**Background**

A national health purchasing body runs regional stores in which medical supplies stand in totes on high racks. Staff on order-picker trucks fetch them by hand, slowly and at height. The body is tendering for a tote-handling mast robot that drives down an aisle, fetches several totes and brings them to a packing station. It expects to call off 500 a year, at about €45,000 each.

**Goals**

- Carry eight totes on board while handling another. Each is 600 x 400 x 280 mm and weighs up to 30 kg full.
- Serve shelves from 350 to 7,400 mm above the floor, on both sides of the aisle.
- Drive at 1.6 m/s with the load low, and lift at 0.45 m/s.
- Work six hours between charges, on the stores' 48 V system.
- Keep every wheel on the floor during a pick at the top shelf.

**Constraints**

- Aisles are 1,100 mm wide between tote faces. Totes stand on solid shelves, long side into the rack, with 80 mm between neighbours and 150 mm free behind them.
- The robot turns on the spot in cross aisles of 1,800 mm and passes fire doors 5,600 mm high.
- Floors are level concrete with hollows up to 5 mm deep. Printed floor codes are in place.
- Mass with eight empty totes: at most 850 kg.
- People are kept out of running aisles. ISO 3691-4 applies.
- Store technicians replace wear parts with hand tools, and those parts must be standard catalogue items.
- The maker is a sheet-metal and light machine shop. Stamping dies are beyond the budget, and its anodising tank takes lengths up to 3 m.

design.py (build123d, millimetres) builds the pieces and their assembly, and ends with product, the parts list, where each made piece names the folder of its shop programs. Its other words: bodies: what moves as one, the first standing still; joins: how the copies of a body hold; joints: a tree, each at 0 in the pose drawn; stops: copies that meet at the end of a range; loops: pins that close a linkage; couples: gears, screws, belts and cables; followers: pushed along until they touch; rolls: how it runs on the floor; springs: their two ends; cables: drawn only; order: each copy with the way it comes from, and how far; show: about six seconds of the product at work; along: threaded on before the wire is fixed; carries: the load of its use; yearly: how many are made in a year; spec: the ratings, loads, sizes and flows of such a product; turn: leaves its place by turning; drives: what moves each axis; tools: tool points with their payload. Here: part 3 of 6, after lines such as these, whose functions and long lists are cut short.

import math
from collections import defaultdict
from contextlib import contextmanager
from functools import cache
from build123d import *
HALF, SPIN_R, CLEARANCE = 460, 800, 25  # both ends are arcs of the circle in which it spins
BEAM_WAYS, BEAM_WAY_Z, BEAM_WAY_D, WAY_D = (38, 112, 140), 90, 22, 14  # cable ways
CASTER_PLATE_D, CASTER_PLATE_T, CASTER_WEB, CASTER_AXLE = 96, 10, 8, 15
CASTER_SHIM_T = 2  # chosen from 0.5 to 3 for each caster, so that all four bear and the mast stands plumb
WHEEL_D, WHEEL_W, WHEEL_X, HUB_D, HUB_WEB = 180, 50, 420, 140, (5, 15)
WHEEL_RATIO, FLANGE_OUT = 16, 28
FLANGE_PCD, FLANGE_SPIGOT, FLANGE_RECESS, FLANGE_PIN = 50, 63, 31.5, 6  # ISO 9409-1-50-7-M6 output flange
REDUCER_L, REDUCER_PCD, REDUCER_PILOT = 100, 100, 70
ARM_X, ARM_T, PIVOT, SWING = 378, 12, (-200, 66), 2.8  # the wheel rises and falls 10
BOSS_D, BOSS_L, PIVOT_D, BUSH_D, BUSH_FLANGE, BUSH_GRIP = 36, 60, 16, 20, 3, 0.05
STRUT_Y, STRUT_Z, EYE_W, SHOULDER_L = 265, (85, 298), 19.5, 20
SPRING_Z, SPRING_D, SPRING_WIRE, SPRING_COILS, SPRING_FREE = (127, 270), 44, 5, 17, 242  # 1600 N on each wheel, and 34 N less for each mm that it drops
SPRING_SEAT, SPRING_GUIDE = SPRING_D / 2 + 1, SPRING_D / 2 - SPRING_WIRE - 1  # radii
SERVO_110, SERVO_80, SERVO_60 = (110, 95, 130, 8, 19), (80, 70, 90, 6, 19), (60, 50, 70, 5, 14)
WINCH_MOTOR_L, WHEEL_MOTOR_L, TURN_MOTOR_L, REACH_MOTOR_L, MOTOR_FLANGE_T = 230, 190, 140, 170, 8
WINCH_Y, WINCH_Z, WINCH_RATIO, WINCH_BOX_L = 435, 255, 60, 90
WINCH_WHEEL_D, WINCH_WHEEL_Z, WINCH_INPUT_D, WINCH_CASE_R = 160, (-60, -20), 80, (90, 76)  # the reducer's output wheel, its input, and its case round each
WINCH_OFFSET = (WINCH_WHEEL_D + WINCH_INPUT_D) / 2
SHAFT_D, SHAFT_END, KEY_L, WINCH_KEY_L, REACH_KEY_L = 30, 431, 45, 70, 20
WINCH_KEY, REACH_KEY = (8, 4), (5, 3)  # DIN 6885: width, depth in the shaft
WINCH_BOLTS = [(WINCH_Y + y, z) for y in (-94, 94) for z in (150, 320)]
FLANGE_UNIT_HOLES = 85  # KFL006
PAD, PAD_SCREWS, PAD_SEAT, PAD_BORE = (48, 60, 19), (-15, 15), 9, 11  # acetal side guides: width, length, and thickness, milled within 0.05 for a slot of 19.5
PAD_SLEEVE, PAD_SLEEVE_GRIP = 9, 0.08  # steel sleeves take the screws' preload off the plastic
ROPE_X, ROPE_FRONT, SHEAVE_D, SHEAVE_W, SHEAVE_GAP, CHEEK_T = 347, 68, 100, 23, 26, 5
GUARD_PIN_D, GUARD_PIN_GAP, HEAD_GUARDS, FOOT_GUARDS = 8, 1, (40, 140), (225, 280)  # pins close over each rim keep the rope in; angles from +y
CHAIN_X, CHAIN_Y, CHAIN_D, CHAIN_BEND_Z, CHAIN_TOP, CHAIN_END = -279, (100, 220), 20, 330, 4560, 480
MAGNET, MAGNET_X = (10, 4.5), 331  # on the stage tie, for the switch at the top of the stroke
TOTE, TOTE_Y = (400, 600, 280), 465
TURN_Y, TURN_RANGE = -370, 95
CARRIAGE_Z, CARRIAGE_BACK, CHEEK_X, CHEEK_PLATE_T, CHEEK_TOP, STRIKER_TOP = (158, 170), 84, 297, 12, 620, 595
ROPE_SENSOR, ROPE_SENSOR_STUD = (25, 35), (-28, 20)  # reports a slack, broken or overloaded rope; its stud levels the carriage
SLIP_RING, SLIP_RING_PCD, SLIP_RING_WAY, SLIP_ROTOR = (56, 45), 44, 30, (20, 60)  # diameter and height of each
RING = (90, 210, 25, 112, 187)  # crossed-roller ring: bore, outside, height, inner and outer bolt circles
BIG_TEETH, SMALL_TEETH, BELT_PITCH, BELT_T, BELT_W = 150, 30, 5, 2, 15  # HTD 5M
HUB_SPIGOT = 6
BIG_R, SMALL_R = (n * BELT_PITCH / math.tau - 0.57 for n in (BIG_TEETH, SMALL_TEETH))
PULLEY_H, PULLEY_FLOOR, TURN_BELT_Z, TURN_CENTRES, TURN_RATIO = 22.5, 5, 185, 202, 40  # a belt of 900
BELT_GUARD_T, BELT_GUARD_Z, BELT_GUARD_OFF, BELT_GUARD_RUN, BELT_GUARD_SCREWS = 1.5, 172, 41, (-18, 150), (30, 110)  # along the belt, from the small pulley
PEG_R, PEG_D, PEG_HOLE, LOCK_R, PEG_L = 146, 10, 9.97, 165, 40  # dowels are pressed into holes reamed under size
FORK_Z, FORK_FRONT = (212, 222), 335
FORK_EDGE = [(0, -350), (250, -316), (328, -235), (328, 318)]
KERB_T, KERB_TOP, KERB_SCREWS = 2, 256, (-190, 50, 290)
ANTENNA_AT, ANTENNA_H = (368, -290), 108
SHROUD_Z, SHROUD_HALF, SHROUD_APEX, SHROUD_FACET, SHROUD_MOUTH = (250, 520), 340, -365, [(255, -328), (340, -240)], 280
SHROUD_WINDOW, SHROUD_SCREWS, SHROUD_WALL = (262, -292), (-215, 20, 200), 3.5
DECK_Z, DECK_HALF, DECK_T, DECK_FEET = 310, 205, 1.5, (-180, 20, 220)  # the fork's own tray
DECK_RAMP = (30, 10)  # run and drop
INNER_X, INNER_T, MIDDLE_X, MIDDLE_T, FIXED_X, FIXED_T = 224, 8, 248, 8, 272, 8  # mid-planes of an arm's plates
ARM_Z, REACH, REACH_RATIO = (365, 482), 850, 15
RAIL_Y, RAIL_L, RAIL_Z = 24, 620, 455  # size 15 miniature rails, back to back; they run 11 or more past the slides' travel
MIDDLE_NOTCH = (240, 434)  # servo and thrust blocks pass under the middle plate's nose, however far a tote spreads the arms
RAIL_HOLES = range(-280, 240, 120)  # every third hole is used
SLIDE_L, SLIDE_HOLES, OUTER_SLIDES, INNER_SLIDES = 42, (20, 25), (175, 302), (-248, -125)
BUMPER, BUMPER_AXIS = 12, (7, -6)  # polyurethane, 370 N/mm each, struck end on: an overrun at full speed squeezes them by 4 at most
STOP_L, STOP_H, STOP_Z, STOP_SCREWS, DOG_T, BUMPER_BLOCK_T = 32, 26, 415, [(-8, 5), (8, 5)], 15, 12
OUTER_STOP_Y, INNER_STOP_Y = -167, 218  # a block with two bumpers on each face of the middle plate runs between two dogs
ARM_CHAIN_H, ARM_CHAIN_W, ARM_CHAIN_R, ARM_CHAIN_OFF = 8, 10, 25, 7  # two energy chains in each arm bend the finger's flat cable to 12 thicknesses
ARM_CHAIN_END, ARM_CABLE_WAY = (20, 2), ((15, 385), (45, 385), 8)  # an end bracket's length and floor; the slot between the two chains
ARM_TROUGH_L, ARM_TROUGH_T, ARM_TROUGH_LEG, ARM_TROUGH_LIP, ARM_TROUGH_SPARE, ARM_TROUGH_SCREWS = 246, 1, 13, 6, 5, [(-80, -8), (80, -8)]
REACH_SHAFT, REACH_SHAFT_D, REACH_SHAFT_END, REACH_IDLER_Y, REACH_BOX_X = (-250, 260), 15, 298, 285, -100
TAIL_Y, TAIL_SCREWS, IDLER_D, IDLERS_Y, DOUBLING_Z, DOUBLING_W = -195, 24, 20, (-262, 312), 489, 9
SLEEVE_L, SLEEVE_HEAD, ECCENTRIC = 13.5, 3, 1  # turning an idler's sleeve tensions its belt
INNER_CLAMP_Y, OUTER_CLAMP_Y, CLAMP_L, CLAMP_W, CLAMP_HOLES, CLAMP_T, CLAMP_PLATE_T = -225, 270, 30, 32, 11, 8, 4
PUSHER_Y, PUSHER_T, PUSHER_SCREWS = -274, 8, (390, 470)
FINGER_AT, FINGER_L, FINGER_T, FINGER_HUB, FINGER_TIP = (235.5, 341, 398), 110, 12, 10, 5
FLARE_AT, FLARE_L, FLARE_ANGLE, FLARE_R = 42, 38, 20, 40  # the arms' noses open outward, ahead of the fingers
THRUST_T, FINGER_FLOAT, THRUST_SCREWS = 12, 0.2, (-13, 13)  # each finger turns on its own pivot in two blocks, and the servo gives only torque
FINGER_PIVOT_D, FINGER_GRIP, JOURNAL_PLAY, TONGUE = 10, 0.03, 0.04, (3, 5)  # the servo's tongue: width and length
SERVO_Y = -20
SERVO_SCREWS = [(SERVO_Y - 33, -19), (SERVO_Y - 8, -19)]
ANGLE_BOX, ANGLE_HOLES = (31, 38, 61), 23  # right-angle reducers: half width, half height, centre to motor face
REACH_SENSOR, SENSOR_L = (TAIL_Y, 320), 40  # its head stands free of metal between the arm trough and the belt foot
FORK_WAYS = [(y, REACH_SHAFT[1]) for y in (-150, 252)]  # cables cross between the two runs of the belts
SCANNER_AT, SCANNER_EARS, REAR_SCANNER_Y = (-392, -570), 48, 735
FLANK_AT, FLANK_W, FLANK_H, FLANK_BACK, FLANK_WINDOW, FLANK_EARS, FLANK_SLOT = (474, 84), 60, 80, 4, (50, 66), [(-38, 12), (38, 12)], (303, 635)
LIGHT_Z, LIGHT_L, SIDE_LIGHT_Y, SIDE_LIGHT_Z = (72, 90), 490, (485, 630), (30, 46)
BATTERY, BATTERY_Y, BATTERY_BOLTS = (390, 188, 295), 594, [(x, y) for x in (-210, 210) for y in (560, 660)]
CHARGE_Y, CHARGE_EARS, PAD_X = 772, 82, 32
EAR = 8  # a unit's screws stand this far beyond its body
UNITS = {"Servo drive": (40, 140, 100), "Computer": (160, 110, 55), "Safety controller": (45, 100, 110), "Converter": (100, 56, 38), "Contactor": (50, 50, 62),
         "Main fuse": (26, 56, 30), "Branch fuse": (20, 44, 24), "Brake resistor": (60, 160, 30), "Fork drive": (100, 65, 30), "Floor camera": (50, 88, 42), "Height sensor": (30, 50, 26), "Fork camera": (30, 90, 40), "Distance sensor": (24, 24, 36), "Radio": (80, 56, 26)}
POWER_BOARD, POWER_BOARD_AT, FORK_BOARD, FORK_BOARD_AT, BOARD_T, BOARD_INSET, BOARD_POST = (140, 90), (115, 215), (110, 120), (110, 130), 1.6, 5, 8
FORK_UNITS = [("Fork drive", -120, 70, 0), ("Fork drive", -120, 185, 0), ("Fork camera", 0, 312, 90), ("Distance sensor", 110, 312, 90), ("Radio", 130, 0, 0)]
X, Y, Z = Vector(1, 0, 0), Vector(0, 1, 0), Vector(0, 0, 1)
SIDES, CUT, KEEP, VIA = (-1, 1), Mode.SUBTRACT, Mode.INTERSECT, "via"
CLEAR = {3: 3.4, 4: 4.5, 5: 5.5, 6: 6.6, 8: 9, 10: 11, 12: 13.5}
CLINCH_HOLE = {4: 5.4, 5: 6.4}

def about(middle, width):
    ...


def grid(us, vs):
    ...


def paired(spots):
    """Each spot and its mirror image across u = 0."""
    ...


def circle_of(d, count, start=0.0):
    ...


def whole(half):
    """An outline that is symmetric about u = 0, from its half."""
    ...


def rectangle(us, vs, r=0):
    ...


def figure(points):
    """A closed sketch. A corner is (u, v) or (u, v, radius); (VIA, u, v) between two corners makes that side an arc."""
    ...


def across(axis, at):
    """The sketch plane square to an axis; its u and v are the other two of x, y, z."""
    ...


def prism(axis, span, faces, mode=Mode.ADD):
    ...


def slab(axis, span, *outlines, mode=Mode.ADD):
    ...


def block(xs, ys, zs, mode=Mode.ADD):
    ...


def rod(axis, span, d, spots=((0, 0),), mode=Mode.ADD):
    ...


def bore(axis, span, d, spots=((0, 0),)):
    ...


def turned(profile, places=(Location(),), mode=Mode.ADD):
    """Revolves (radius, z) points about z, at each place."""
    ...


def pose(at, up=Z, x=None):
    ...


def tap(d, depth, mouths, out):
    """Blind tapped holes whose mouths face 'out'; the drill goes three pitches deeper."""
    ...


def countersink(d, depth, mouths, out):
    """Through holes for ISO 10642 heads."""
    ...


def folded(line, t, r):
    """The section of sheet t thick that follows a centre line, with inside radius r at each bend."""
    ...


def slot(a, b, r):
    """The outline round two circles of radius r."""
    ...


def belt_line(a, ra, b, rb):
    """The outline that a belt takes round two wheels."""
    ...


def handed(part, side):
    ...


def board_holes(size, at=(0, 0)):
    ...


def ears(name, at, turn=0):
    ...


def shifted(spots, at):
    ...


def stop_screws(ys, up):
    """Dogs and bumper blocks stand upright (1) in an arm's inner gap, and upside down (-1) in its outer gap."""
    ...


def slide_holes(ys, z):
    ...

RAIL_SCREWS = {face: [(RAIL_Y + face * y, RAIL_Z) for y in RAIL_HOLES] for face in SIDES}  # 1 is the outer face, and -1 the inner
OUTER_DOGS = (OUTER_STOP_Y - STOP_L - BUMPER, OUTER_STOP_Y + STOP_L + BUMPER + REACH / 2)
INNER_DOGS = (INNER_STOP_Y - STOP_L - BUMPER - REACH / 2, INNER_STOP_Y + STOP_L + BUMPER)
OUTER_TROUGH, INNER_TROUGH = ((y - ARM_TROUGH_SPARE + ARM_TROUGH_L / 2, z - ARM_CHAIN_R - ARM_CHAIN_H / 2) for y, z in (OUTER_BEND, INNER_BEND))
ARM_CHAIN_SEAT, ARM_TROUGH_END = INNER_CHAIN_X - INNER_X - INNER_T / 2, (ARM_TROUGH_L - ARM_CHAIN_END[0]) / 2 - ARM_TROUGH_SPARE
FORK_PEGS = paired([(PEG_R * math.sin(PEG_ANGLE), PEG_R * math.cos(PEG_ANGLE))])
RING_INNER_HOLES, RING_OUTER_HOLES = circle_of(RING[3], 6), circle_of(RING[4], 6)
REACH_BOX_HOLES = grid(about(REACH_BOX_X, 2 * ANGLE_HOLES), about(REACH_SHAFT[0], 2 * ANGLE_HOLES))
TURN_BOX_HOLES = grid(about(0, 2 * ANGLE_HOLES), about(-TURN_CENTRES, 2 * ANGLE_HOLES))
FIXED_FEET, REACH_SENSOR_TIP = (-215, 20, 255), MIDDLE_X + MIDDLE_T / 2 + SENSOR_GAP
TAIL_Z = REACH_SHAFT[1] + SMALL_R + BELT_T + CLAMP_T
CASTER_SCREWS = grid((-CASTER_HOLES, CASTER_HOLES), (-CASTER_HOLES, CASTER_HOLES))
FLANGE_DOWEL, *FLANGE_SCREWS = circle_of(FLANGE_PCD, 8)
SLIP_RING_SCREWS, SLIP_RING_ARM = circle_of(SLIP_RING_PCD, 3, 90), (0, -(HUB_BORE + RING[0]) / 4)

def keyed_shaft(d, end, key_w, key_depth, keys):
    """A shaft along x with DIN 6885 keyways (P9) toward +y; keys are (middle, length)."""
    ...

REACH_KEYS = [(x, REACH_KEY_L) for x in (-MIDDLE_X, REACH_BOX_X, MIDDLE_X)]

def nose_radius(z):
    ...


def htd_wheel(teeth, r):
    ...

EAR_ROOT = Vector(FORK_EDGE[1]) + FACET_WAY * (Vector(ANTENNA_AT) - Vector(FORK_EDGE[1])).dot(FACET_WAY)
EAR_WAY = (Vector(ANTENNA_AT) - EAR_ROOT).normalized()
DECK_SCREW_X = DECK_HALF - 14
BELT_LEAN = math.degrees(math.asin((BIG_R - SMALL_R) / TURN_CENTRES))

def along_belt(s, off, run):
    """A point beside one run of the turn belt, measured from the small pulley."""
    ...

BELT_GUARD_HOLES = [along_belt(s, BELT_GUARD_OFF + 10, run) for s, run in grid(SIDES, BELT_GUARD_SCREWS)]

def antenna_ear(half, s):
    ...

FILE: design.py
def make_fork_base():
    z = FORK_Z
    with BuildPart() as p:
        slab("Z", z, whole([*[(*c, 3) for c in FORK_EDGE], (FIXED_X + 8, FORK_EDGE[3][1], 5), (FIXED_X - 8, FORK_FRONT, 5)]))
        root = EAR_ROOT - EAR_WAY * 15
        slab("Z", z, *[slot((s * root.X, root.Y), (s * ANTENNA_AT[0], ANTENNA_AT[1]), 12) for s in SIDES])
        bore("Z", z, RING[0] + 0.3)
        bore("Z", z, CLEAR[8], RING_INNER_HOLES)
        slab("Z", z, slot((0, -TURN_CENTRES - 3), (0, 3 - TURN_CENTRES), 16), *[slot((x, y - 3), (x, y + 3), 3.75) for x, y in TURN_BOX_HOLES], mode=CUT)  # slots to tension the belt
        bore("Z", z, CLEAR[6], REACH_BOX_HOLES)
        bore("Z", z, 10.5, [(40, LOCK_R)])  # for the shipping pin
        bore("Z", z, PEG_HOLE, FORK_PEGS)
        bore("Z", z, 12, [(0, PEG_R)])
        bore("Z", z, 8, paired([ANTENNA_AT]))
        bore("Z", z, 4, [spot for name, x, y, turn in FORK_UNITS for spot in ears(name, (x, y), turn)] + BELT_GUARD_HOLES)
        bore("Z", z, 3, board_holes(FORK_BOARD, FORK_BOARD_AT))
        countersink(5, z[1] - z[0], [(x, y, z[0]) for x, y in grid((-FIXED_X, FIXED_X), FIXED_FEET)], -Z)
        countersink(4, z[1] - z[0], [(x, y, z[0]) for x, y in grid((-DECK_SCREW_X, DECK_SCREW_X), DECK_FEET)], -Z)
        for s in SIDES:
            tap(4, 10, [(s * FORK_EDGE[3][0], y, sum(z) / 2) for y in KERB_SCREWS], X * s)
    return p.part


def make_belt_guard():
    t, off, (start, end) = BELT_GUARD_T, BELT_GUARD_OFF, BELT_GUARD_RUN
    floor, top, flat = BELT_GUARD_Z + t / 2, FORK_Z[0] - t / 2, off - 1.5 * t
    (half, tip), mouth = along_belt(1, flat, start), along_belt(1, flat, end)
    tip -= 4
    with BuildPart() as p:
        slab("Z", about(floor, t), whole([(half - 3, tip), along_belt(1, flat, start), mouth, (VIA, 0, -BIG_R - 10)]))
        slab("X", (3 - half, half - 3), folded([(tip + 5, floor), (tip - 1.5 * t, floor), (tip - 1.5 * t, top)], t, t))
        for s in SIDES:
            section = figure(folded([(s * (flat - 2), floor), (s * off, floor), (s * off, top), (s * (off + 18), top)], t, t))
            run = Pos(0, -TURN_CENTRES) * Rot(0, 0, -s * BELT_LEAN)
            extrude(run * (across("Y", start + 3) * section), end - start - 6, dir=Y.rotate(Axis.Z, -s * BELT_LEAN))
        bore("Z", about(top, t), CLEAR[4], BELT_GUARD_HOLES)
    return p.part


def make_fork_kerb():
    t, line = KERB_T, [Vector(p) for p in [(-x, y) for x, y in FORK_EDGE[:0:-1]] + FORK_EDGE]
    normals = [(b - a).cross(Z).normalized() for a, b in zip(line, line[1:])]
    middle = [p + (m + n) * (t / 2 / (1 + m.dot(n))) for p, m, n in zip(line, normals[:1] + normals, normals + normals[-1:])]
    with BuildPart() as p:
        slab("Z", (FORK_Z[0], KERB_TOP), folded(middle, t, 3))
        slab("Z", (FORK_Z[0], FORK_Z[1] + 14), *[antenna_ear(13, s) for s in SIDES], *[rectangle(about(s * FORK_EDGE[2][0], 12), about(FORK_EDGE[2][1], 20)) for s in SIDES], mode=CUT)
        bore("X", (-HALF, HALF), CLEAR[4], grid(KERB_SCREWS, [sum(FORK_Z) / 2]))
    return p.part


CLAMP_SCREWS_Z = about(DOUBLING_Z, 2 * CLAMP_HOLES)
BLOCK_UNIT_HOLES = about(REACH_SHAFT[1], 53)  # KFL002

def make_fixed_plate():
    z0, top = FORK_Z[1], SHROUD_Z[1] - SHROUD_WALL
    with BuildPart() as p:
        through = about(0, FIXED_T)
        slab("X", through, [(-276, z0), (320, z0), (320, top - 20, 4), (295, top - 10, 4), (235, top, 4), (-240, top, 4), (-276, top - 35, 6)])
        slab("X", through, rectangle((-160, -20), (360, 470), 25), rectangle((10, 140), (360, 470), 25), mode=CUT)
        bore("X", through, 22, [REACH_SHAFT])
        bore("X", through, 6, grid([REACH_SHAFT[0]], BLOCK_UNIT_HOLES))
        slab("X", through, slot((REACH_IDLER_Y - 4, REACH_SHAFT[1]), (REACH_IDLER_Y + 4, REACH_SHAFT[1]), 4.25), mode=CUT)  # to tension the belt
        bore("X", through, CLEAR[3], slide_holes(OUTER_SLIDES, RAIL_Z))
        bore("X", through, CLEAR[4], grid([OUTER_CLAMP_Y], CLAMP_SCREWS_Z))
        bore("X", through, 12, [REACH_SENSOR])
        bore("X", through, 3, shifted(ARM_TROUGH_SCREWS, OUTER_TROUGH))
        bore("X", through, CLEAR[5], stop_screws(OUTER_DOGS, -1))
        bore("X", through, WAY_D, FORK_WAYS[:1])
        tap(5, 12, [(0, y, z0) for y in FIXED_FEET], -Z)
        tap(4, 10, [(0, y, top) for y in SHROUD_SCREWS], Z)
    return p.part


def make_middle_plate():
    (z0, z1), tail, (notch, nose) = ARM_Z, about(TAIL_Y, 40), MIDDLE_NOTCH
    with BuildPart() as p:
        through = about(0, MIDDLE_T)
        slab("X", through, [(-288, z0, 5), (tail[0] - 15, z0, 10), (tail[0], TAIL_Z), (tail[1], TAIL_Z), (tail[1] + 15, z0, 10), (notch, z0, 5), (notch, nose, 8), (336, nose, 5), (336, z1, 5), (-288, z1, 5)])
        slab("X", through, *[slot((y, 414), (y + 80, 414), 11) for y in (-110, 80)], slot(*ARM_CABLE_WAY), mode=CUT)
        bore("X", through, 3, RAIL_SCREWS[1] + RAIL_SCREWS[-1] + shifted(ARM_TROUGH_SCREWS, INNER_TROUGH))
        bore("X", through, 5, stop_screws([OUTER_STOP_Y], -1) + stop_screws([INNER_STOP_Y], 1))
        tap(4, 10, [(0, y - ECCENTRIC, z1) for y in IDLERS_Y], Z)
        tap(4, 10, [(0, y, TAIL_Z) for y in about(TAIL_Y, TAIL_SCREWS)], -Z)
    return p.part


THRUST_Y, THRUST_HALF = about(FINGER_T / 2, FINGER_T + 2 * FINGER_FLOAT + THRUST_T), FINGER_AT[0] - INNER_X - INNER_T / 2


def make_inner_plate(side):
    """It has no windows: the finger's pull bends it outward."""
    (z0, z1), (_, y, z) = ARM_Z, FINGER_AT
    ear, peak, straight = about(INNER_CLAMP_Y, CLAMP_L + 10), z + FINGER_L + 12, y + FLARE_AT - 10
    flare = Vector(0, FLARE_L).rotate(Axis.Z, -FLARE_ANGLE)
    with BuildPart() as p:
        through = about(0, INNER_T)
        slab("X", through, [(-282, z0, 3), (straight, z0), (straight, z1), (y + FINGER_T + 10, peak, 6), (y - 10, peak, 6), (y - 40, z1, 10), (ear[1] + 15, z1, 8), (ear[1], DOUBLING_Z + 18, 5),
                            (ear[0], DOUBLING_Z + 18, 5), (ear[0] - 15, z1, 8), (-282, z1, 3)])
        slab("Z", ARM_Z, folded([(0, straight), (0, y + FLARE_AT), (flare.X, y + FLARE_AT + flare.Y)], INNER_T, FLARE_R))
        slab("X", through, rectangle((y - 0.5, y + FINGER_T + 0.5), (z - FINGER_HUB - 1, z + FINGER_L + 3)), mode=CUT)  # the finger swings through
        bore("X", through, CLEAR[3], slide_holes(INNER_SLIDES, RAIL_Z) + [(y + a, z + b) for a, b in SERVO_SCREWS])
        bore("X", through, CLEAR[4], grid([INNER_CLAMP_Y], CLAMP_SCREWS_Z) + grid([PUSHER_Y], PUSHER_SCREWS) + [(y + a, z + b) for a, b in grid(THRUST_Y, THRUST_SCREWS)])
        countersink(5, INNER_T, [(-INNER_T / 2, *spot) for spot in stop_screws(INNER_DOGS, 1)], -X)
    return handed(p.part, side)


def make_pusher():
    half = INNER_X - INNER_T / 2
    with BuildPart() as p:
        through = about(PUSHER_Y, PUSHER_T)
        slab("Y", through, rectangle((-half, half), ARM_Z))
        slab("Y", through, *[slot((s * 45, 424), (s * 150, 424), 26) for s in SIDES], mode=CUT)
        for s in SIDES:
            tap(4, 12, [(s * half, PUSHER_Y, z) for z in PUSHER_SCREWS], X * s)
    return p.part


def make_finger():
    with BuildPart() as p:
        slab("Y", (0, FINGER_T), belt_line((0, 0), FINGER_HUB, (0, FINGER_L - FINGER_TIP), FINGER_TIP))
        bore("Y", (0, FINGER_T), FINGER_PIVOT_D)
    return p.part


FINGER_PIVOT_ENDS = (SERVO_Y + 1, THRUST_Y[1] + THRUST_T / 2)


def make_finger_pivot():
    """Along z, with the finger's back face at z = 0; the servo's tongue drives it by the slot."""
    (back, front), r, seat = FINGER_PIVOT_ENDS, (FINGER_PIVOT_D - JOURNAL_PLAY) / 2, (FINGER_PIVOT_D + FINGER_GRIP) / 2
    with BuildPart() as p:
        turned([(0, back), (r - 0.5, back), (r, back + 0.5), (r, 0), (seat, 0.5), (seat, FINGER_T - 0.5), (r, FINGER_T), (r, front - 0.5), (r - 0.5, front), (0, front)])
        block(about(0, 2 * FINGER_PIVOT_D), about(0, TONGUE[0] + JOURNAL_PLAY), (back, back + TONGUE[1]), CUT)
    return p.part


def make_thrust_block():
    with BuildPart() as p:
        through = about(0, THRUST_T)
        slab("Y", through, rectangle((-THRUST_HALF, THRUST_HALF), about(0, 2 * THRUST_SCREWS[1] + 12), 2))
        bore("Y", through, FINGER_PIVOT_D)
        bore("X", (-THRUST_HALF, THRUST_HALF), 4, grid([0], THRUST_SCREWS))
    return p.part


def stop_body(t):
    """It stands on x = 0; an arm chain's end can be screwed to its top."""
    slab("X", (0, t), rectangle(about(0, STOP_L), about(0, STOP_H), 1))
    tap(3, 7, [(ARM_CHAIN_SEAT, 0, STOP_H / 2)], Z)


def make_stop_dog():
    with BuildPart() as p:
        stop_body(DOG_T)
        bore("X", (0, DOG_T), 5, STOP_SCREWS)
    return p.part


def make_bumper_block():
    with BuildPart() as p:
        stop_body(BUMPER_BLOCK_T)
        countersink(5, BUMPER_BLOCK_T, [(BUMPER_BLOCK_T, *spot) for spot in STOP_SCREWS], X)
        bore("Y", about(0, STOP_L), 4, [BUMPER_AXIS])
    return p.part


def make_arm_trough():
    """Its leg lies on x = 0, and the chain's lower run on z = 0."""
    t, lip = ARM_TROUGH_T, 2 * ARM_CHAIN_OFF - ARM_TROUGH_T / 2
    with BuildPart() as p:
        slab("Y", about(0, ARM_TROUGH_L), folded([(t / 2, -ARM_TROUGH_LEG), (t / 2, -t / 2), (lip, -t / 2), (lip, ARM_TROUGH_LIP)], t, t))
        bore("X", (0, t), CLEAR[3], ARM_TROUGH_SCREWS)
        bore("Z", (-t, 0), CLEAR[3], grid([ARM_CHAIN_OFF], about(0, 2 * ARM_TROUGH_END)))
    return p.part


def make_reach_shaft():
    return keyed_shaft(REACH_SHAFT_D, REACH_SHAFT_END, *REACH_KEY, REACH_KEYS)


def make_clamp_block():
    with BuildPart() as p:
        slab("Z", (0, CLAMP_T), rectangle(about(0, CLAMP_W), about(0, CLAMP_L), 3))
        bore("Z", (0, CLAMP_T), CLEAR[4], paired([(CLAMP_HOLES, 0)]))
    return p.part


BELT_ENDS = about(0, CLAMP_L + 0.2)  # a clamp plate holds each end of a reach belt


def make_belt_foot():
    with BuildPart() as p:
        slab("Z", (0, CLAMP_T), rectangle(about(0, CLAMP_W), about(0, 2 * CLAMP_L), 3))
        bore("Z", (0, CLAMP_T), CLEAR[4], grid(about(0, 2 * CLAMP_HOLES), BELT_ENDS))
        countersink(4, CLAMP_T, [(0, y, 0) for y in about(0, TAIL_SCREWS)], -Z)
    return p.part


IDLER_W = 21
IDLER_STAND = FIXED_X - FIXED_T / 2 - MIDDLE_X - IDLER_W / 2


def make_idler_spacer():
    with BuildPart() as p:
        turned(rectangle((4.1, 9), (0, IDLER_STAND)))
    return p.part


def make_fork_tray():
    t, wall, top, foot = DECK_T, DECK_HALF - DECK_T / 2, DECK_Z - DECK_T / 2, FORK_Z[1] + DECK_T / 2
    flat, ys = DECK_HALF - 2 * t, (-210, 270)
    with BuildPart() as p:
        slab("Z", about(top, t), rectangle((-flat, flat), (-290, FORK_FRONT), 0))
        slab("Y", ys, folded([(30 - wall, foot), (-wall, foot), (-wall, top), (wall, top), (wall, foot), (wall - 30, foot)], t, t))
        slab("X", (-flat, flat), folded([(FORK_FRONT - 10, top), (FORK_FRONT + 3, top), (FORK_FRONT + 3 + DECK_RAMP[0], top - DECK_RAMP[1])], t, t))  # ramp
        bore("Z", about(top, t), 16, RING_INNER_HOLES)  # for the driver
        bore("Z", about(foot, t), CLINCH_HOLE[4], grid((-DECK_SCREW_X, DECK_SCREW_X), DECK_FEET))
        bore("X", (-DECK_HALF, DECK_HALF), WAY_D, FORK_WAYS)
    return p.part


# ================================================================ standard parts
HEADS = {"Cap": ("ISO4762", {3: 5.5, 4: 7, 5: 8.5, 6: 10, 8: 13, 10: 16, 12: 18}), "Button": ("ISO7380", {3: 5.7, 4: 7.6, 5: 9.5, 6: 10.5, 8: 14, 10: 17.5}),
         "Sunk": ("ISO10642", {4: 8.96, 5: 11.2, 6: 13.44}), "Set": ("ISO4026", {4: 4, 5: 5, 6: 6, 8: 8})}
KEY_FLATS = {3: 2.5, 4: 3, 5: 4, 6: 5, 8: 6, 10: 8, 12: 10}


def hexagon(flats):
    return circle_of(flats / math.cos(math.pi / 6), 6)


def make_screw(kind, d, length):
    r, R, tip = d / 2, HEADS[kind][1][d] / 2, min(0.12 * d, 0.6)
    head, top = {"Cap": ([(r, 0), (R, 0), (R, 0.9 * d), (0.9 * R, d)], d), "Button": ([(r, 0), (R, 0), (R, 0.08 * d), (VIA, 0.76 * R, 0.36 * d), (0.42 * R, 0.55 * d)], 0.55 * d),
                 "Sunk": ([(r, r - R), (R, 0)], 0), "Set": ([(r, 0)], 0)}[kind]
    with BuildPart() as p:
        turned([(0, -length), (r - tip, -length), (r, tip - length), *head, (0, top)])
        slab("Z", (top - (0.55 if kind == "Cap" else 0.35) * d, top), hexagon(KEY_FLATS[d] * (1 if kind == "Cap" else 0.7)), mode=CUT)
    return p.part


def make_tapping_screw():
    with BuildPart() as p:
        turned([(0, -13), (0.4, -13), (2.1, -9.6), (2.1, 0), (4, 0), (4, 2), (2.6, 3.5), (0, 3.5)])
        slab("Z", (2, 3.5), rectangle((-2, 2), (-0.5, 0.5)), rectangle((-0.5, 0.5), (-2, 2)), mode=CUT)
    return p.part


def make_nut(d, flats, height):
    with BuildPart() as p:
        slab("Z", (0, height), hexagon(flats))
        bore("Z", (0, height), d)
    return p.part


def make_grommet(hole, wall):
    """Its flange lies on the wall's face at z = 0, and its lip catches behind the wall."""
    r = hole / 2
    with BuildPart() as p:
        turned([(r - 1.2, 1.5), (r + 2, 1.5), (r + 2, 0), (r, 0), (r, -wall), (r + 0.6, -wall), (r - 0.4, -wall - 2), (r - 1.2, -wall - 2)])
    return p.part


def make_ring(bore_d, outside, zs):
    with BuildPart() as p:
        turned(rectangle((bore_d / 2, outside / 2), zs))
    return p.part


def make_dowel(length, d=PEG_D):
    r, c = d / 2, d / 10
    with BuildPart() as p:
        turned([(0, 0), (r - c, 0), (r, c), (r, length - c), (r - c, length), (0, length)])
    return p.part


def make_guard_pin():  # a slotted spring pin, drawn as it sits and without its slot
    r, length = GUARD_PIN_D / 2 + 0.02, SHEAVE_GAP + 2 * CHEEK_T
    with BuildPart() as p:
        turned([(r - 1.5, 0), (r - 0.4, 0), (r, 1), (r, length - 1), (r - 0.4, length), (r - 1.5, length)])
    return p.part


def make_e_clip(groove, outside, t):
    with BuildPart() as p:
        turned(rectangle((groove / 2, outside / 2), (0, t)))
        slab("Z", (0, t), [(0, -0.42 * groove), (outside, -0.42 * groove), (outside, 0.42 * groove), (0, 0.42 * groove)], mode=CUT)
    return p.part


def make_circlip():
    with BuildPart() as p:
        turned(rectangle((14, 16.8), (0, 1.2)))
        block((0, 20), (-3, 3), (0, 1.2), CUT)
    return p.part


def make_clinch_nut(d, body):
    shank = CLINCH_HOLE[d] / 2
    with BuildPart() as p:
        turned([(d / 2, -0.9), (shank, -0.9), (shank, 0), (body / 2, 0), (body / 2, 2), (d / 2, 2)])
    return p.part


def make_pad_insert():
    r, head = (PAD_SLEEVE + PAD_SLEEVE_GRIP) / 2, PAD_BORE / 2 - 0.1
    with BuildPart() as p:
        turned([(3, 0), (r, 0), (r, PAD_SEAT), (head, PAD_SEAT), (head, PAD_SEAT + 1), (3, PAD_SEAT + 1)])
    return p.part


def post_stud(d):
    return 1.2 * d if d < 5 else 6


def make_post(d, length):
    """Hexagon spacer with a stud below and a tapped hole above."""
    with BuildPart() as p:
        slab("Z", (0, length), hexagon({3: 5.5, 5: 8}[d]))
        rod("Z", (-post_stud(d), 0), d)
        bore("Z", (length - min(12, length - 1), length), d)
    return p.part


def make_key(width, height, length):
    """DIN 6885 A, along x, standing on y = 0."""
    with BuildPart() as p:
        slab("Y", (0, height), slot(((width - length) / 2, 0), ((length - width) / 2, 0), width / 2))
    return p.part


def make_buffer(d, height, stud, length):
    with BuildPart() as p:
        turned([(0, -length), (stud / 2, -length), (stud / 2, 0), (d / 2, 0), (d / 2, height, d / 8), (0, height)])
    return p.part


def make_bush():
    r, R = PIVOT_D / 2 + 0.02, (BUSH_D + BUSH_GRIP) / 2
    with BuildPart() as p:
        turned([(r, -16), (R - 0.5, -16), (R, -15.5), (R, 0), (13, 0), (13, BUSH_FLANGE), (r, BUSH_FLANGE)])
    return p.part


def make_shoulder_screw():
    with BuildPart() as p:
        turned([(0, -16), (4.4, -16), (5, -15.4), (5, 0), (5.98, 0), (5.98, SHOULDER_L), (9, SHOULDER_L), (9, SHOULDER_L + 9), (0, SHOULDER_L + 9)])
        slab("Z", (SHOULDER_L + 4, SHOULDER_L + 9), hexagon(6), mode=CUT)
    return p.part


# ================================================================ bought units
def motor_screws(servo):
    return circle_of(servo[2], 4, 45)


def motor_plug(servo, length):
    return Vector(0, servo[0] / 2 + 14, 30 - length)


def make_motor(servo, length):
    """Flange face at z = 0, shaft toward +z, plugs toward +y."""
    width, spigot, _, screw, shaft = servo
    h, relief = width / 2, motor_screws(servo)[0][0] - screw
    with BuildPart() as p:
        slab("Z", (-MOTOR_FLANGE_T, 0), rectangle((-h, h), (-h, h), 5))
        slab("Z", (-length, -MOTOR_FLANGE_T), whole([(relief, -h), (relief, -relief, 2), (h, -relief), (h, relief), (relief, relief, 2), (relief, h)]))
        rod("Z", (0, 3), spigot - 0.04)
        bore("Z", (-MOTOR_FLANGE_T, 0), CLEAR[screw], motor_screws(servo))
        plug = motor_plug(servo, length)
        rod("Y", (h, plug.Y), 18, [(0, plug.Z), (0, plug.Z + 28)])  # encoder and brake; power
        turned([(0, 25 - length), (shaft / 2 + 0.1, 25 - length), (shaft / 2 + 0.1, 0.55 * -length), (0.3 * width + 0.3, 0.55 * -length), (0.3 * width + 0.3, -20), (shaft / 2 + 0.1, -20), (shaft / 2 + 0.1, 3), (0, 3)], mode=CUT)
    return p.part


MOTOR_KEY = (6, 2.5, (7, 27))  # DIN 6885 on a shaft of 19: width, height over the shaft, from and to


def make_rotor(servo, length, keyed=False):
    r, R = servo[4] / 2, 0.3 * servo[0]
    with BuildPart() as p:
        turned([(0, 25.2 - length), (r, 25.2 - length), (r, 0.2 - 0.55 * length), (R, 0.2 - 0.55 * length), (R, -20.2), (r, -20.2), (r, 27), (r - 1, 28), (0, 28)])
        if keyed:
            block((-r - MOTOR_KEY[1], 0), about(0, MOTOR_KEY[0]), MOTOR_KEY[2])
    return p.part


def clamp_screw(servo):
    """The screw across the slit of a reducer's input hub: its size, and the seat of its head, which faces +y."""
    d = min(servo[3] - 1, 6)
    return d, Vector(servo[4] / 2 + d / 2 + 2, 4, 15)


def motor_face(servo, place, hub_d, depth):
    """A reducer's face for its motor: spigot recess, room for the input hub, a way for the key, and four tapped holes. The motor lies toward -z of the place."""
    d, seat = clamp_screw(servo)
    turned(rectangle((0, d), (0, servo[0])), [place * pose(seat, Y)], CUT)
    turned([(0, 0), (servo[1] / 2, 0), (servo[1] / 2, 4), (hub_d / 2 + 0.2, 4), (hub_d / 2 + 0.2, depth), (0, depth)], [place], CUT)
    turned(rectangle((0, servo[3] / 2), (0, 16)), [place * Pos(*spot) for spot in motor_screws(servo)], CUT)


def make_input(servo, hub_d, length, keyed=False):
    """A reducer's input: clamp hub and first pinion, in the motor's coordinates."""
    r = servo[4] / 2
    with BuildPart() as p:
        turned([(0, 29), (r, 29), (r, 5), (hub_d / 2, 5), (hub_d / 2, length), (0, length)])
        d, seat = clamp_screw(servo)
        block((0, hub_d), about(0, 1), (5, 27), CUT)
        if keyed:
            block((-r - MOTOR_KEY[1] - 0.3, 0), about(0, MOTOR_KEY[0]), (5, 29), CUT)
        turned([(0, -hub_d), (d / 2, -hub_d), (d / 2, -seat.Y), (CLEAR[d] / 2, -seat.Y), (CLEAR[d] / 2, 0), (d, 0), (d, hub_d), (0, hub_d)], [pose(seat, Y)], CUT)
    return p.part


def make_wheel_reducer():
    with BuildPart() as p:
        slab("Z", (-10, 0), rectangle((-45, 45), (-45, 45), 6))
        rod("Z", (-70, -10), 88)
        slab("Z", (-REDUCER_L, -70), rectangle((-40, 40), (-40, 40), 5))
        rod("Z", (0, ARM_T), REDUCER_PILOT - 0.04)
        bore("Z", (-45, ARM_T), 63.2)
        bore("Z", (-10, 0), 8, circle_of(REDUCER_PCD, 4, 45))
        motor_face(SERVO_80, Pos(0, 0, -REDUCER_L), 44, REDUCER_L - 45)
    return p.part


def make_wheel_output():
    R, r, face = FLANGE_SPIGOT / 2 - 0.02, FLANGE_RECESS / 2, FLANGE_OUT
    with BuildPart() as p:
        turned([(0, -44.8), (R, -44.8), (R, face - 0.8), (R - 0.8, face), (r, face), (r, face - 6), (0, face - 6)])
        bore("Z", (face - 14, face), 6, FLANGE_SCREWS)
        bore("Z", (face - 8, face), FLANGE_PIN + 0.02, [FLANGE_DOWEL])
    return p.part


WINCH_BOX_BOLTS = [(y - WINCH_Y, z - WINCH_Z) for y, z in WINCH_BOLTS]
WINCH_FACE = Pos(0, -WINCH_OFFSET, -WINCH_BOX_L) * Rot(0, 0, 90)


def make_winch_reducer():
    (upper, lower), room = WINCH_CASE_R, (WINCH_WHEEL_Z[0] - 0.2, WINCH_WHEEL_Z[1] + 0.2)
    with BuildPart() as p:
        slab("Z", (-10, 0), rectangle((-108, 108), (-WINCH_OFFSET, upper + 2), 12))
        slab("Z", (-WINCH_BOX_L, -10), belt_line((0, 0), upper, (0, -WINCH_OFFSET), lower))
        bore("Z", (-10, 0), CLEAR[10], WINCH_BOX_BOLTS)
        bore("Z", (-WINCH_BOX_L, 0), 60.2)
        bore("Z", room, WINCH_WHEEL_D + 1)
        bore("Z", room, WINCH_INPUT_D + 4, [(0, -WINCH_OFFSET)])
        motor_face(SERVO_110, WINCH_FACE, WINCH_INPUT_D, 70)
    return p.part


def hollow_output(profile, shaft_d, key_w, key_up):
    with BuildPart() as p:
        turned(profile)
        block((0, shaft_d / 2 + key_up), about(0, key_w), (-200, 200), CUT)
    return p.part


def make_winch_output():
    r, rim, (back, front) = SHAFT_D / 2, WINCH_WHEEL_D / 2 - 0.1, WINCH_WHEEL_Z
    return hollow_output([(r, -89), (30, -89), (30, back), (rim, back), (rim, front), (30, front), (30, -1), (r, -1)], SHAFT_D, 8, 3.3)


def angle_motor_place():
    return pose((ANGLE_BOX[2], 0, 0), -X, Z)


def make_angle_reducer():
    """Output along z, motor toward +x; tapped on its -z face and on its foot toward -y."""
    w, h, face = ANGLE_BOX
    holes = grid(about(0, 2 * ANGLE_HOLES), about(0, 2 * ANGLE_HOLES))
    with BuildPart() as p:
        slab("Z", (-h, h), [(-w, -h, 3), (w, -h, 3), (w, -w), (face, -w), (face, w), (-w, w, 3)])
        bore("Z", (-h, h), 30.2)
        bore("Z", (-14.2, 14.2), 44.4)
        bore("Z", (-h, 13 - h), 6, holes)
        bore("Y", (-h, 13 - h), 6, holes)
        motor_face(SERVO_60, angle_motor_place(), 36, face - 20)
    return p.part


KEY_TOP = REACH_SHAFT_D / 2 + 2  # of a 5 x 5 key, from the axis


def make_turn_output():
    h, low = ANGLE_BOX[1], TURN_BELT_Z - 9 - FORK_Z[1] - ANGLE_BOX[1]
    with BuildPart() as p:
        turned([(0, low), (7, low), (7.5, low + 0.5), (7.5, -h), (15, -h), (15, -14), (22, -14), (22, 14), (15, 14), (15, h), (0, h)])
        block((0, KEY_TOP), about(0, 5), (low + 1, low + 19))  # its key
    return p.part


def make_reach_output():
    h, r = ANGLE_BOX[1], REACH_SHAFT_D / 2
    return hollow_output([(r, -h), (15, -h), (15, -14), (22, -14), (22, 14), (15, 14), (15, h), (r, h)], REACH_SHAFT_D, 5, 2.3)


FLANGE_UNITS = {"Winch": (FLANGE_UNIT_HOLES, 10, 70, 9, 19, SHAFT_D), "Reach": (BLOCK_UNIT_HOLES[1] - BLOCK_UNIT_HOLES[0], 6, 42, 6.5, 13, REACH_SHAFT_D)}  # holes, screw, width, flange, height, bore
FLANGE_EARS, LOCK_SCREW = {10: (13, 13.5), 6: (7, 7)}, {10: 6, 6: 4}  # by screw: hole and radius of the ear; the insert's set screw


def make_flange_housing(name):
    holes, screw, width, t, h, _ = FLANGE_UNITS[name]
    hole, ear = FLANGE_EARS[screw]
    with BuildPart() as p:
        slab("Z", (0, t), *[belt_line((0, 0), width / 2, (s * holes / 2, 0), ear) for s in SIDES])
        rod("Z", (0, h), width - 4)
        bore("Z", (0, h), 0.78 * width + 0.2)
        bore("Z", (0, t), hole, paired([(holes / 2, 0)]))
    return p.part


def make_flange_insert(name):
    _, screw, width, _, h, d = FLANGE_UNITS[name]
    with BuildPart() as p:
        turned([(d / 2, 2), (0.39 * width, 2), (0.39 * width, h - 2), (0.75 * d, h - 2), (0.75 * d, h + 8), (d / 2, h + 8)])
        bore("X", (0, d), LOCK_SCREW[screw], [(0, h + 4)])
    return p.part


def make_tyre():
    with BuildPart() as p:
        turned([(HUB_D / 2 + 0.05, 0), (WHEEL_D / 2, 0, 5), (WHEEL_D / 2, WHEEL_W, 5), (HUB_D / 2 + 0.05, WHEEL_W)])
    return p.part


def strut_eye(z):
    rod("X", about(0, EYE_W), 24, [(0, z)])
    bore("X", about(0, EYE_W), 12.04, [(0, z)])


def make_strut_barrel():
    low, seat = STRUT_Z[0] + 8, SPRING_Z[0]
    with BuildPart() as p:
        turned([(0, low), (7, low), (7, seat - 5), (SPRING_SEAT, seat - 5), (SPRING_SEAT, seat), (SPRING_GUIDE, seat), (SPRING_GUIDE, 215), (5.05, 215), (5.05, seat + 5), (0, seat + 5)])
        strut_eye(STRUT_Z[0])
    return p.part


def make_strut_rod():
    high, seat = STRUT_Z[1] - 8, SPRING_Z[1]
    with BuildPart() as p:
        turned([(0, 160), (5, 160), (5, seat - 8), (SPRING_GUIDE, seat - 8), (SPRING_GUIDE, seat), (SPRING_SEAT, seat), (SPRING_SEAT, seat + 5), (7, seat + 5), (7, high), (0, high)])
        strut_eye(STRUT_Z[1])
    return p.part


def make_caster_plate():
    """Its mounting face is at z = 0."""
    t = CASTER_PLATE_T
    with BuildPart() as p:
        turned([(12.1, -t), (CASTER_PLATE_D / 2, -t), (CASTER_PLATE_D / 2, 0), (18.1, 0), (18.1, -5), (12.1, -5)])
        bore("Z", (-t, 0), 8, CASTER_SCREWS)
    return p.part


def make_caster_fork(seat, d, width, trail):
    """The swivel head, and the web that carries the axle between the two wheels."""
    top, r = seat - CASTER_SHIM_T, d / 2
    under = top - CASTER_PLATE_T - 0.1
    with BuildPart() as p:
        turned([(0, d + 3), (30, d + 3), (30, under), (12, under), (12, top - 4.9), (18, top - 4.9), (18, top - 1), (0, top - 1)])
        slab("X", about(0, CASTER_WEB), [(-24, d + 4), (28, d + 4), (trail + 14, r - 14, 11), (trail - 12, r - 14, 11)])
        rod("X", about(0, CASTER_WEB + 2 * (width + 1)), CASTER_AXLE, [(trail, r)])
    return p.part


def make_caster_wheel(d, width):
    eye = CASTER_AXLE / 2 + 0.05
    with BuildPart() as p:
        turned([(eye, -width / 2), (d / 2, -width / 2, 2), (d / 2, width / 2, 2), (eye, width / 2)])
    return p.part


def make_track_roller(d, zs, stud, length, collar):  # the tyre turns on its stud; drawn as one piece
    with BuildPart() as p:
        turned([(0, -length), (stud / 2, -length), (stud / 2, 0), (collar / 2, 0), (collar / 2, zs[0]), (d / 2, zs[0], 1), (d / 2, zs[1], 1), (0, zs[1])])
        slab("Z", (zs[1] - 4, zs[1]), hexagon(stud / 2), mode=CUT)
    return p.part


def make_rope_terminal():
    with BuildPart() as p:
        turned([(0, -12), (3.4, -12), (4, -11.4), (4, 10), (4.5, 12), (4.5, 65), (3, 70), (0, 70)])
    return p.part


def make_rope_sensor():
    """It stands on z = 0, with a stud below and a tapped hole for the rope's terminal above."""
    (d, h), stud = ROPE_SENSOR, ROPE_SENSOR_STUD[0] - ROPE_SENSOR_STUD[1]
    with BuildPart() as p:
        turned([(0, stud), (3.4, stud), (4, stud + 0.6), (4, 0), (d / 2, 0, 2), (d / 2, h, 2), (4, h), (4, h - 15), (0, h - 15)])
    return p.part


def make_magnet():
    with BuildPart() as p:
        rod("Z", (0, MAGNET[1]), MAGNET[0])
        rod("Z", (-8, 0), 4)
    return p.part


def make_slip_ring():
    d, h = SLIP_RING
    with BuildPart() as p:
        turned([(0, 0), (d / 2, 0), (d / 2, h, 2), (SLIP_ROTOR[0] / 2 + 0.1, h), (SLIP_ROTOR[0] / 2 + 0.1, 15), (0, 15)])
        bore("Z", (0, 10), 4, SLIP_RING_SCREWS)
    return p.part


SLIP_ARM_Z = (FORK_Z[0] + HUB_SPIGOT - CARRIAGE_Z[1], FORK_Z[0] + HUB_SPIGOT - CARRIAGE_Z[1] + 2)


def make_slip_rotor():
    with BuildPart() as p:
        rod("Z", (15.2, SLIP_ROTOR[1]), SLIP_ROTOR[0])
        slab("Z", SLIP_ARM_Z, belt_line((0, 0), 12, SLIP_RING_ARM, 4))
        bore("Z", SLIP_ARM_Z, CLEAR[4], [SLIP_RING_ARM])
    return p.part


def make_chain_bend():
    r, h = (CHAIN_Y[1] - CHAIN_Y[0]) / 2, CHAIN_D / 2
    with BuildPart() as p:
        turned(rectangle((r - h, r + h), (-h, h), 1.5))
        turned(rectangle((r - h + 2.5, r + h - 2.5), (2.5 - h, h - 2.5)), mode=CUT)
        block((-100, 100), (0, 100), (-h, h), CUT)
        for angle in range(-150, 0, 30):  # gaps between the links
            add(Rot(0, 0, angle) * Solid.make_box(4, 5, CHAIN_D - 6, Plane((r + h - 3.5, -2.5, 3 - h))), mode=CUT)
    return p.part


def make_ring_race(outer):
    bore_d, outside, h, *_ = RING
    split = (RING[3] + RING[4]) / 2 - 1.5
    with BuildPart() as p:
        turned(rectangle((split / 2 + 0.1, outside / 2 - 0.02) if outer else (bore_d / 2, split / 2), (0, h)))
        if outer:
            bore("Z", (0, h), CLEAR[8], RING_OUTER_HOLES)
            bore("Z", (h - 9, h), 14, RING_OUTER_HOLES)
        else:
            bore("Z", (0, h), 8, RING_INNER_HOLES)
    return p.part


def flanged_wheel(face, r, width, bore_d):
    prism("Z", about(0, width), [face])
    for s in SIDES:
        rod("Z", (s * width / 2, s * (width / 2 + 1)), 2 * r + 6)
    bore("Z", about(0, width + 2), bore_d)


def make_small_pulley(idler):
    with BuildPart() as p:
        flanged_wheel(htd_wheel(SMALL_TEETH, SMALL_R), SMALL_R, BELT_W + 1, 14.1 if idler else REACH_SHAFT_D)
        if not idler:
            block((0, 9.8), about(0, 5), (-10, 10), CUT)
            bore("X", (0, SMALL_R), 5)
    return p.part


def make_doubling_idler():  # its teeth are left off
    with BuildPart() as p:
        flanged_wheel(Face(Wire.make_circle(IDLER_D / 2)), IDLER_D / 2, DOUBLING_W + 1, 8.1)
    return p.part


def make_eccentric_sleeve():
    with BuildPart() as p:
        rod("Z", (0, SLEEVE_L), 8)
        slab("Z", (SLEEVE_L, SLEEVE_L + SLEEVE_HEAD), hexagon(10))
        bore("Z", (0, SLEEVE_L + SLEEVE_HEAD), 4.1, [(-ECCENTRIC, 0)])
    return p.part


def make_belt(centres, ra, rb, width):
    """Wheel a at the origin, wheel b on +x; the teeth are left off."""
    with BuildPart() as p:
        slab("Z", about(0, width), belt_line((0, 0), ra + BELT_T, (centres, 0), rb + BELT_T))
        slab("Z", about(0, width), belt_line((0, 0), ra, (centres, 0), rb), mode=CUT)
    return p.part

def make_clamp_plate(pitch, groove_r, depth):
    """The grooves in its face at z = 0 take the belt's teeth."""
    with BuildPart() as p:
        slab("Z", (0, CLAMP_PLATE_T), rectangle(about(0, CLAMP_W), about(0, CLAMP_L), 2))
        slab("X", about(0, BELT_W + 1), *[slot((y + (pitch - CLAMP_L) / 2, -1), (y + (pitch - CLAMP_L) / 2, depth - groove_r), groove_r) for y in range(0, CLAMP_L, pitch)], mode=CUT)
        bore("Z", (0, CLAMP_PLATE_T), 4, paired([(CLAMP_HOLES, 0)]))
    return p.part


def make_arm_chain_end():
    """A channel along y, whose floor is screwed down on z = 0."""
    length, floor = ARM_CHAIN_END
    with BuildPart() as p:
        slab("Y", about(0, length), whole([(ARM_CHAIN_W / 2, 0), (ARM_CHAIN_W / 2, ARM_CHAIN_H), (ARM_CHAIN_W / 2 - 1.5, ARM_CHAIN_H), (ARM_CHAIN_W / 2 - 1.5, floor)]))
        bore("Z", (0, floor), CLEAR[3])
    return p.part


def make_arm_chain_bend():
    with BuildPart() as p:
        turned(rectangle(about(ARM_CHAIN_R, ARM_CHAIN_H), about(0, ARM_CHAIN_W)))
        turned(rectangle(about(ARM_CHAIN_R, ARM_CHAIN_H - 3), about(0, ARM_CHAIN_W - 3)), mode=CUT)
        block((-50, 50), (0, 50), about(0, ARM_CHAIN_W), CUT)
        for angle in range(-150, 0, 30):  # gaps between the links
            add(Rot(0, 0, angle) * Solid.make_box(ARM_CHAIN_H, 3, ARM_CHAIN_W - 4, Plane((ARM_CHAIN_R, -1.5, 2 - ARM_CHAIN_W / 2))), mode=CUT)
    return p.part


def rail_section(play):
    return whole([(7.5 + play, 0), (7.5 + play, 5.5), (6.3 + play, 6.7), (7.5 + play, 7.9), (7.5 + play, 10 + play)])


def make_rail():
    with BuildPart() as p:
        slab("X", about(0, RAIL_L), rail_section(0))
        holes = grid(RAIL_HOLES, [0])
        bore("Z", (0, 10), 3.5, holes)
        bore("Z", (5.5, 10), 6, holes)
    return p.part


def make_rail_slide():
    with BuildPart() as p:
        slab("X", about(0, SLIDE_L), rectangle((-16, 16), (4, 16), 0.8))
        slab("X", about(0, SLIDE_L), rail_section(0.05), mode=CUT)
        bore("Z", (11, 16), 3, slide_holes([0], 0))
    return p.part


def make_servo():
    """Its shaft lies along +y; the finger's back face is at y = 0."""
    with BuildPart() as p:
        slab("X", about(0, 15), rectangle((SERVO_Y - 40, SERVO_Y), (-26, 10), 3))
        bore("Y", (SERVO_Y - 12, SERVO_Y), 8.1)
        bore("X", about(0, 15), 3, SERVO_SCREWS)
    return p.part


def make_servo_shaft():
    with BuildPart() as p:
        rod("Y", (SERVO_Y - 11.8, SERVO_Y + 0.5), 8)
        block(about(0, 7), (SERVO_Y + 0.5, SERVO_Y + 0.5 + TONGUE[1]), about(0, TONGUE[0]))
    return p.part


def make_sensor():
    with BuildPart() as p:
        turned([(0, 0), (5.5, 0), (6, -0.5), (6, -SENSOR_L), (0, -SENSOR_L)])
    return p.part


def unit_plug(name):
    _, length, h = UNITS[name]
    return Vector(0, length / 4 if length > 40 else 0, h + 8)


def make_unit(name):
    """An electrical unit on two ears, with its plug on top."""
    w, length, h = UNITS[name]
    with BuildPart() as p:
        slab("Z", (0, 3), rectangle(about(0, min(w, 30)), about(0, length + 2 * EAR + 12), 4))
        slab("Z", (0, h), rectangle(about(0, w), about(0, length), min(w / 6, 5) if name != "Contactor" else 20))
        bore("Z", (0, 3), CLEAR[5 if name == "Floor camera" else 4], ears(name, (0, 0)))
        plug = unit_plug(name)
        block(about(0, min(w - 8, 30)), about(plug.Y, 14), (h, plug.Z))
        if name in ("Servo drive", "Computer", "Brake resistor", "Converter", "Fork drive"):  # cooling ribs
            slab("Z", (h - 6, h), *[rectangle(about(x, 3), (-length / 2, plug.Y - 12)) for x in range(8 - w // 2, w // 2 - 6, 8)], mode=CUT)
        elif name == "Floor camera":
            rod("Z", (-22, 0), 34)
        elif name == "Height sensor":
            rod("Z", (-4, 0), 16)
        elif name in ("Fork camera", "Distance sensor"):
            rod("X", (w / 2, w / 2 + 3), 16, [(y, h / 2) for y in ((-28, 0, 28) if name == "Fork camera" else (0,))])
    return p.part


def make_battery():
    w, d, h = BATTERY
    with BuildPart() as p:
        slab("Z", (0, h), rectangle(about(0, w), about(0, d), 10))
        slab("Z", (0, 4), rectangle(about(0, w + 56), about(0, d - 40), 6))
        bore("Z", (0, 4), CLEAR[8], [(x, y - BATTERY_Y) for x, y in BATTERY_BOLTS])
        for s in SIDES:  # handles
            slab("X", about(s * 160, 14), [(-60, h), (-48, h), (-48, h + 24, 4), (48, h + 24, 4), (48, h), (60, h), (60, h + 36, 14), (-60, h + 36, 14)])
        block((-110, 10), (-70, -40), (h, h + 18))  # socket
    return p.part


def make_charge_block():
    with BuildPart() as p:
        slab("Z", (0, 4), rectangle(about(0, 2 * CHARGE_EARS + 14), (-9, 9), 4))
        block((-66, 66), (-12, 16), (0, 44))
        bore("Z", (0, 4), CLEAR[5], paired([(CHARGE_EARS, 0)]))
        add([Pos(s * PAD_X) * make_charge_pad() for s in SIDES], mode=CUT)
    return p.part


def make_charge_pad():
    with BuildPart() as p:
        slab("Y", (16, 26), rectangle((-22, 22), (12, 36), 4))
        block((-8, 8), (0, 16), (20, 28))
        block((-12, 12), (-4, 0), (16, 32))
    return p.part


SCANNER_WINDOW, SCANNER_H = (72, 86), 95  # the loaded fork turns over the front one


def make_scanner():
    with BuildPart() as p:
        slab("Z", (0, 5), *[belt_line((0, 0), 43, (0, s * SCANNER_EARS), 8) for s in SIDES])
        turned([(0, 0), (43.5, 0), (43.5, 5), (40, 5), (29, 22), (29, 62), (38, SCANNER_WINDOW[0]), (30, SCANNER_WINDOW[0]), (30, SCANNER_WINDOW[1]), (40, SCANNER_WINDOW[1]), (40, SCANNER_H, 5), (0, SCANNER_H)])
        bore("Z", (0, 5), CLEAR[5], grid([0], (-SCANNER_EARS, SCANNER_EARS)))
    return p.part


def make_flank_scanner():
    """About its upright axis; the plate on its back is toward -x."""
    half = FLANK_W / 2
    back = (-half - FLANK_BACK, -half)
    with BuildPart() as p:
        slab("Z", (0, FLANK_WINDOW[0]), rectangle((-half, half), (-half, half), 8))
        turned([(0, FLANK_WINDOW[0]), (half - 8, FLANK_WINDOW[0]), (half - 8, FLANK_WINDOW[1]), (half - 2, FLANK_WINDOW[1]), (half - 2, FLANK_H, 5), (0, FLANK_H)])
        slab("X", back, rectangle(about(0, 2 * FLANK_EARS[1][0] + 14), (0, 2 * FLANK_EARS[1][1]), 5))
        bore("X", back, CLEAR[5], FLANK_EARS)
    return p.part


def make_panel_switch(knob, height):
    """For a 22 panel hole; the panel's face is at z = 0."""
    with BuildPart() as p:
        turned([(0, -38), (10, -38), (10, -14), (11, -14), (11, 0), (14, 0), (14, 5), (8, 5), (8, 10), (knob / 2, 10), (knob / 2, height, 4), (0, height)])
    return p.part


def make_nose_light():
    half = math.degrees(math.asin(LIGHT_L / 2 / SPIN_R))
    (a, b), t = [(-nose_radius(z), z) for z in LIGHT_Z], 2.5
    with BuildPart() as p:
        revolve(Plane.YZ.rotated((0, 0, -half)) * figure([a, (a[0] - t, a[1], 1.5), (b[0] - t, b[1], 1.5), b]), Axis.Z, 2 * half)
    return p.part


def make_side_light():
    with BuildPart() as p:
        slab("X", about(0, 3), rectangle(SIDE_LIGHT_Y, SIDE_LIGHT_Z, 4))
    return p.part


def make_antenna():
    with BuildPart() as p:
        turned([(0, -9), (4, -9), (4, 0), (9, 0), (9, 22), (7.5, 28), (6.5, ANTENNA_H, 5), (0, ANTENNA_H)])
    return p.part


def make_tote():
    (w, length, h), inset, t = TOTE, 12, 2.5
    body = lambda d, r: rectangle(about(0, w - 2 * d), about(0, length - 2 * d), r)
    with BuildPart() as p:
        slab("Z", (0, h), body(inset, 10))
        for zs in ((0, 8), (h - 36, h - 32), (h - 8, h)):
            slab("Z", zs, body(0, 20))
        slab("Z", (8, h - 8), *[rectangle(about(x, 4), about(0, length - 2)) for x in (-165, -110, 110, 165)], *[rectangle(about(0, w - 2), about(y, 4)) for y in (-260, -130, 0, 130, 260)])
        slab("Z", (4, h), body(inset + t, 8), mode=CUT)
    return p.part


# ================================================================ where each copy goes, on which body, and in what order
# Screws, studs and set screws in metal go in with medium thread-locking compound.
PLACES, BODIES, JOINS, BENCHES, STATE = defaultdict(list), {"chassis": []}, [], [[]], {"body": "chassis", "frame": Location()}
JOINTS, LOOPS, COUPLES, DRIVES, STOPS, SPRINGS, CASTER_WHEELS = [], [], [], [], [], [], []
SIDE_NAMES = {-1: "right", 1: "left"}  # as the robot drives, fork first
SKIRTS = {-1: "Side skirt", 1: "Slotted skirt"}
FORK = Pos(0, TURN_Y, 0)


def copy_of(piece, place, body=None):
    PLACES[piece].append(STATE["frame"] * place)
    name = f"{piece}-{len(PLACES[piece])}"
    BODIES.setdefault(body or STATE["body"], []).append(name)
    return name


def step(names, *moves, **how):
    """One step of the order; the moves lead from the place outward."""
    way = {"path": [list(m) for m in moves]} if len(moves) > 1 else {"from": list(moves[0].normalized()), "travel": moves[0].length} if moves else {}
    BENCHES[-1].append({"put": list(names), **way, **how})


def put(piece, place, *moves, body=None, **joins):
    """Places one copy. Keywords name its joins: weld=[copies]."""
    name = copy_of(piece, place, body)
    step([name], *moves)
    JOINS.extend([name, other, kind] for kind, others in joins.items() for other in others)
    return name


def put_all(piece, places, *moves, **joins):
    names = [copy_of(piece, place) for place in places]
    step(names, *moves)
    JOINS.extend([name, other, kind] for name in names for kind, others in joins.items() for other in others)
    return names


def put_unit(parts, *moves):
    """The parts of one bought unit: (piece, place, body)."""
    names = [copy_of(*part) for part in parts]
    step(names, *moves)
    return names


def wind(piece, place):
    name = copy_of(piece, place)
    step([name], in_place="wound")
    return name


def screws(kind, d, length, heads, out):
    return put_all(f"{kind} screw M{d}x{length}", [pose(h, out) for h in heads], out * (length + 2 * d))


@contextmanager
def on(body, frame=None):
    before = dict(STATE)
    STATE.update(body=body, frame=frame or STATE["frame"])
    yield
    STATE.update(before)


@contextmanager
def bench(name, *moves):
    BENCHES.append([])
    yield
    steps = BENCHES.pop()
    BENCHES[-1].append({"group": name, "steps": steps})
    step(["@" + name], *moves)


def joint(name, kind, parent, at, axis, moves=None, **more):
    JOINTS.append({"name": name, "type": kind, "on": parent, "moves": moves or name, "at": list((STATE["frame"] * Pos(at)).position), "axis": list(axis), **more})


def flipped(s, z):
    """A flat piece that is drawn for +x about its mid-plane, turned over for the other side."""
    return Pos(0, 0, z) * Rot(0, 90 - 90 * s, 0)


def at_x(x, spots):
    return [(x, y, z) for y, z in spots]


def at_y(y, spots):
    return [(x, y, z) for x, z in spots]


def at_z(z, spots, s=1):
    return [(s * x, y, z) for x, y in spots]


def direction(place, way):
    return (place * Pos(way)).position - place.position
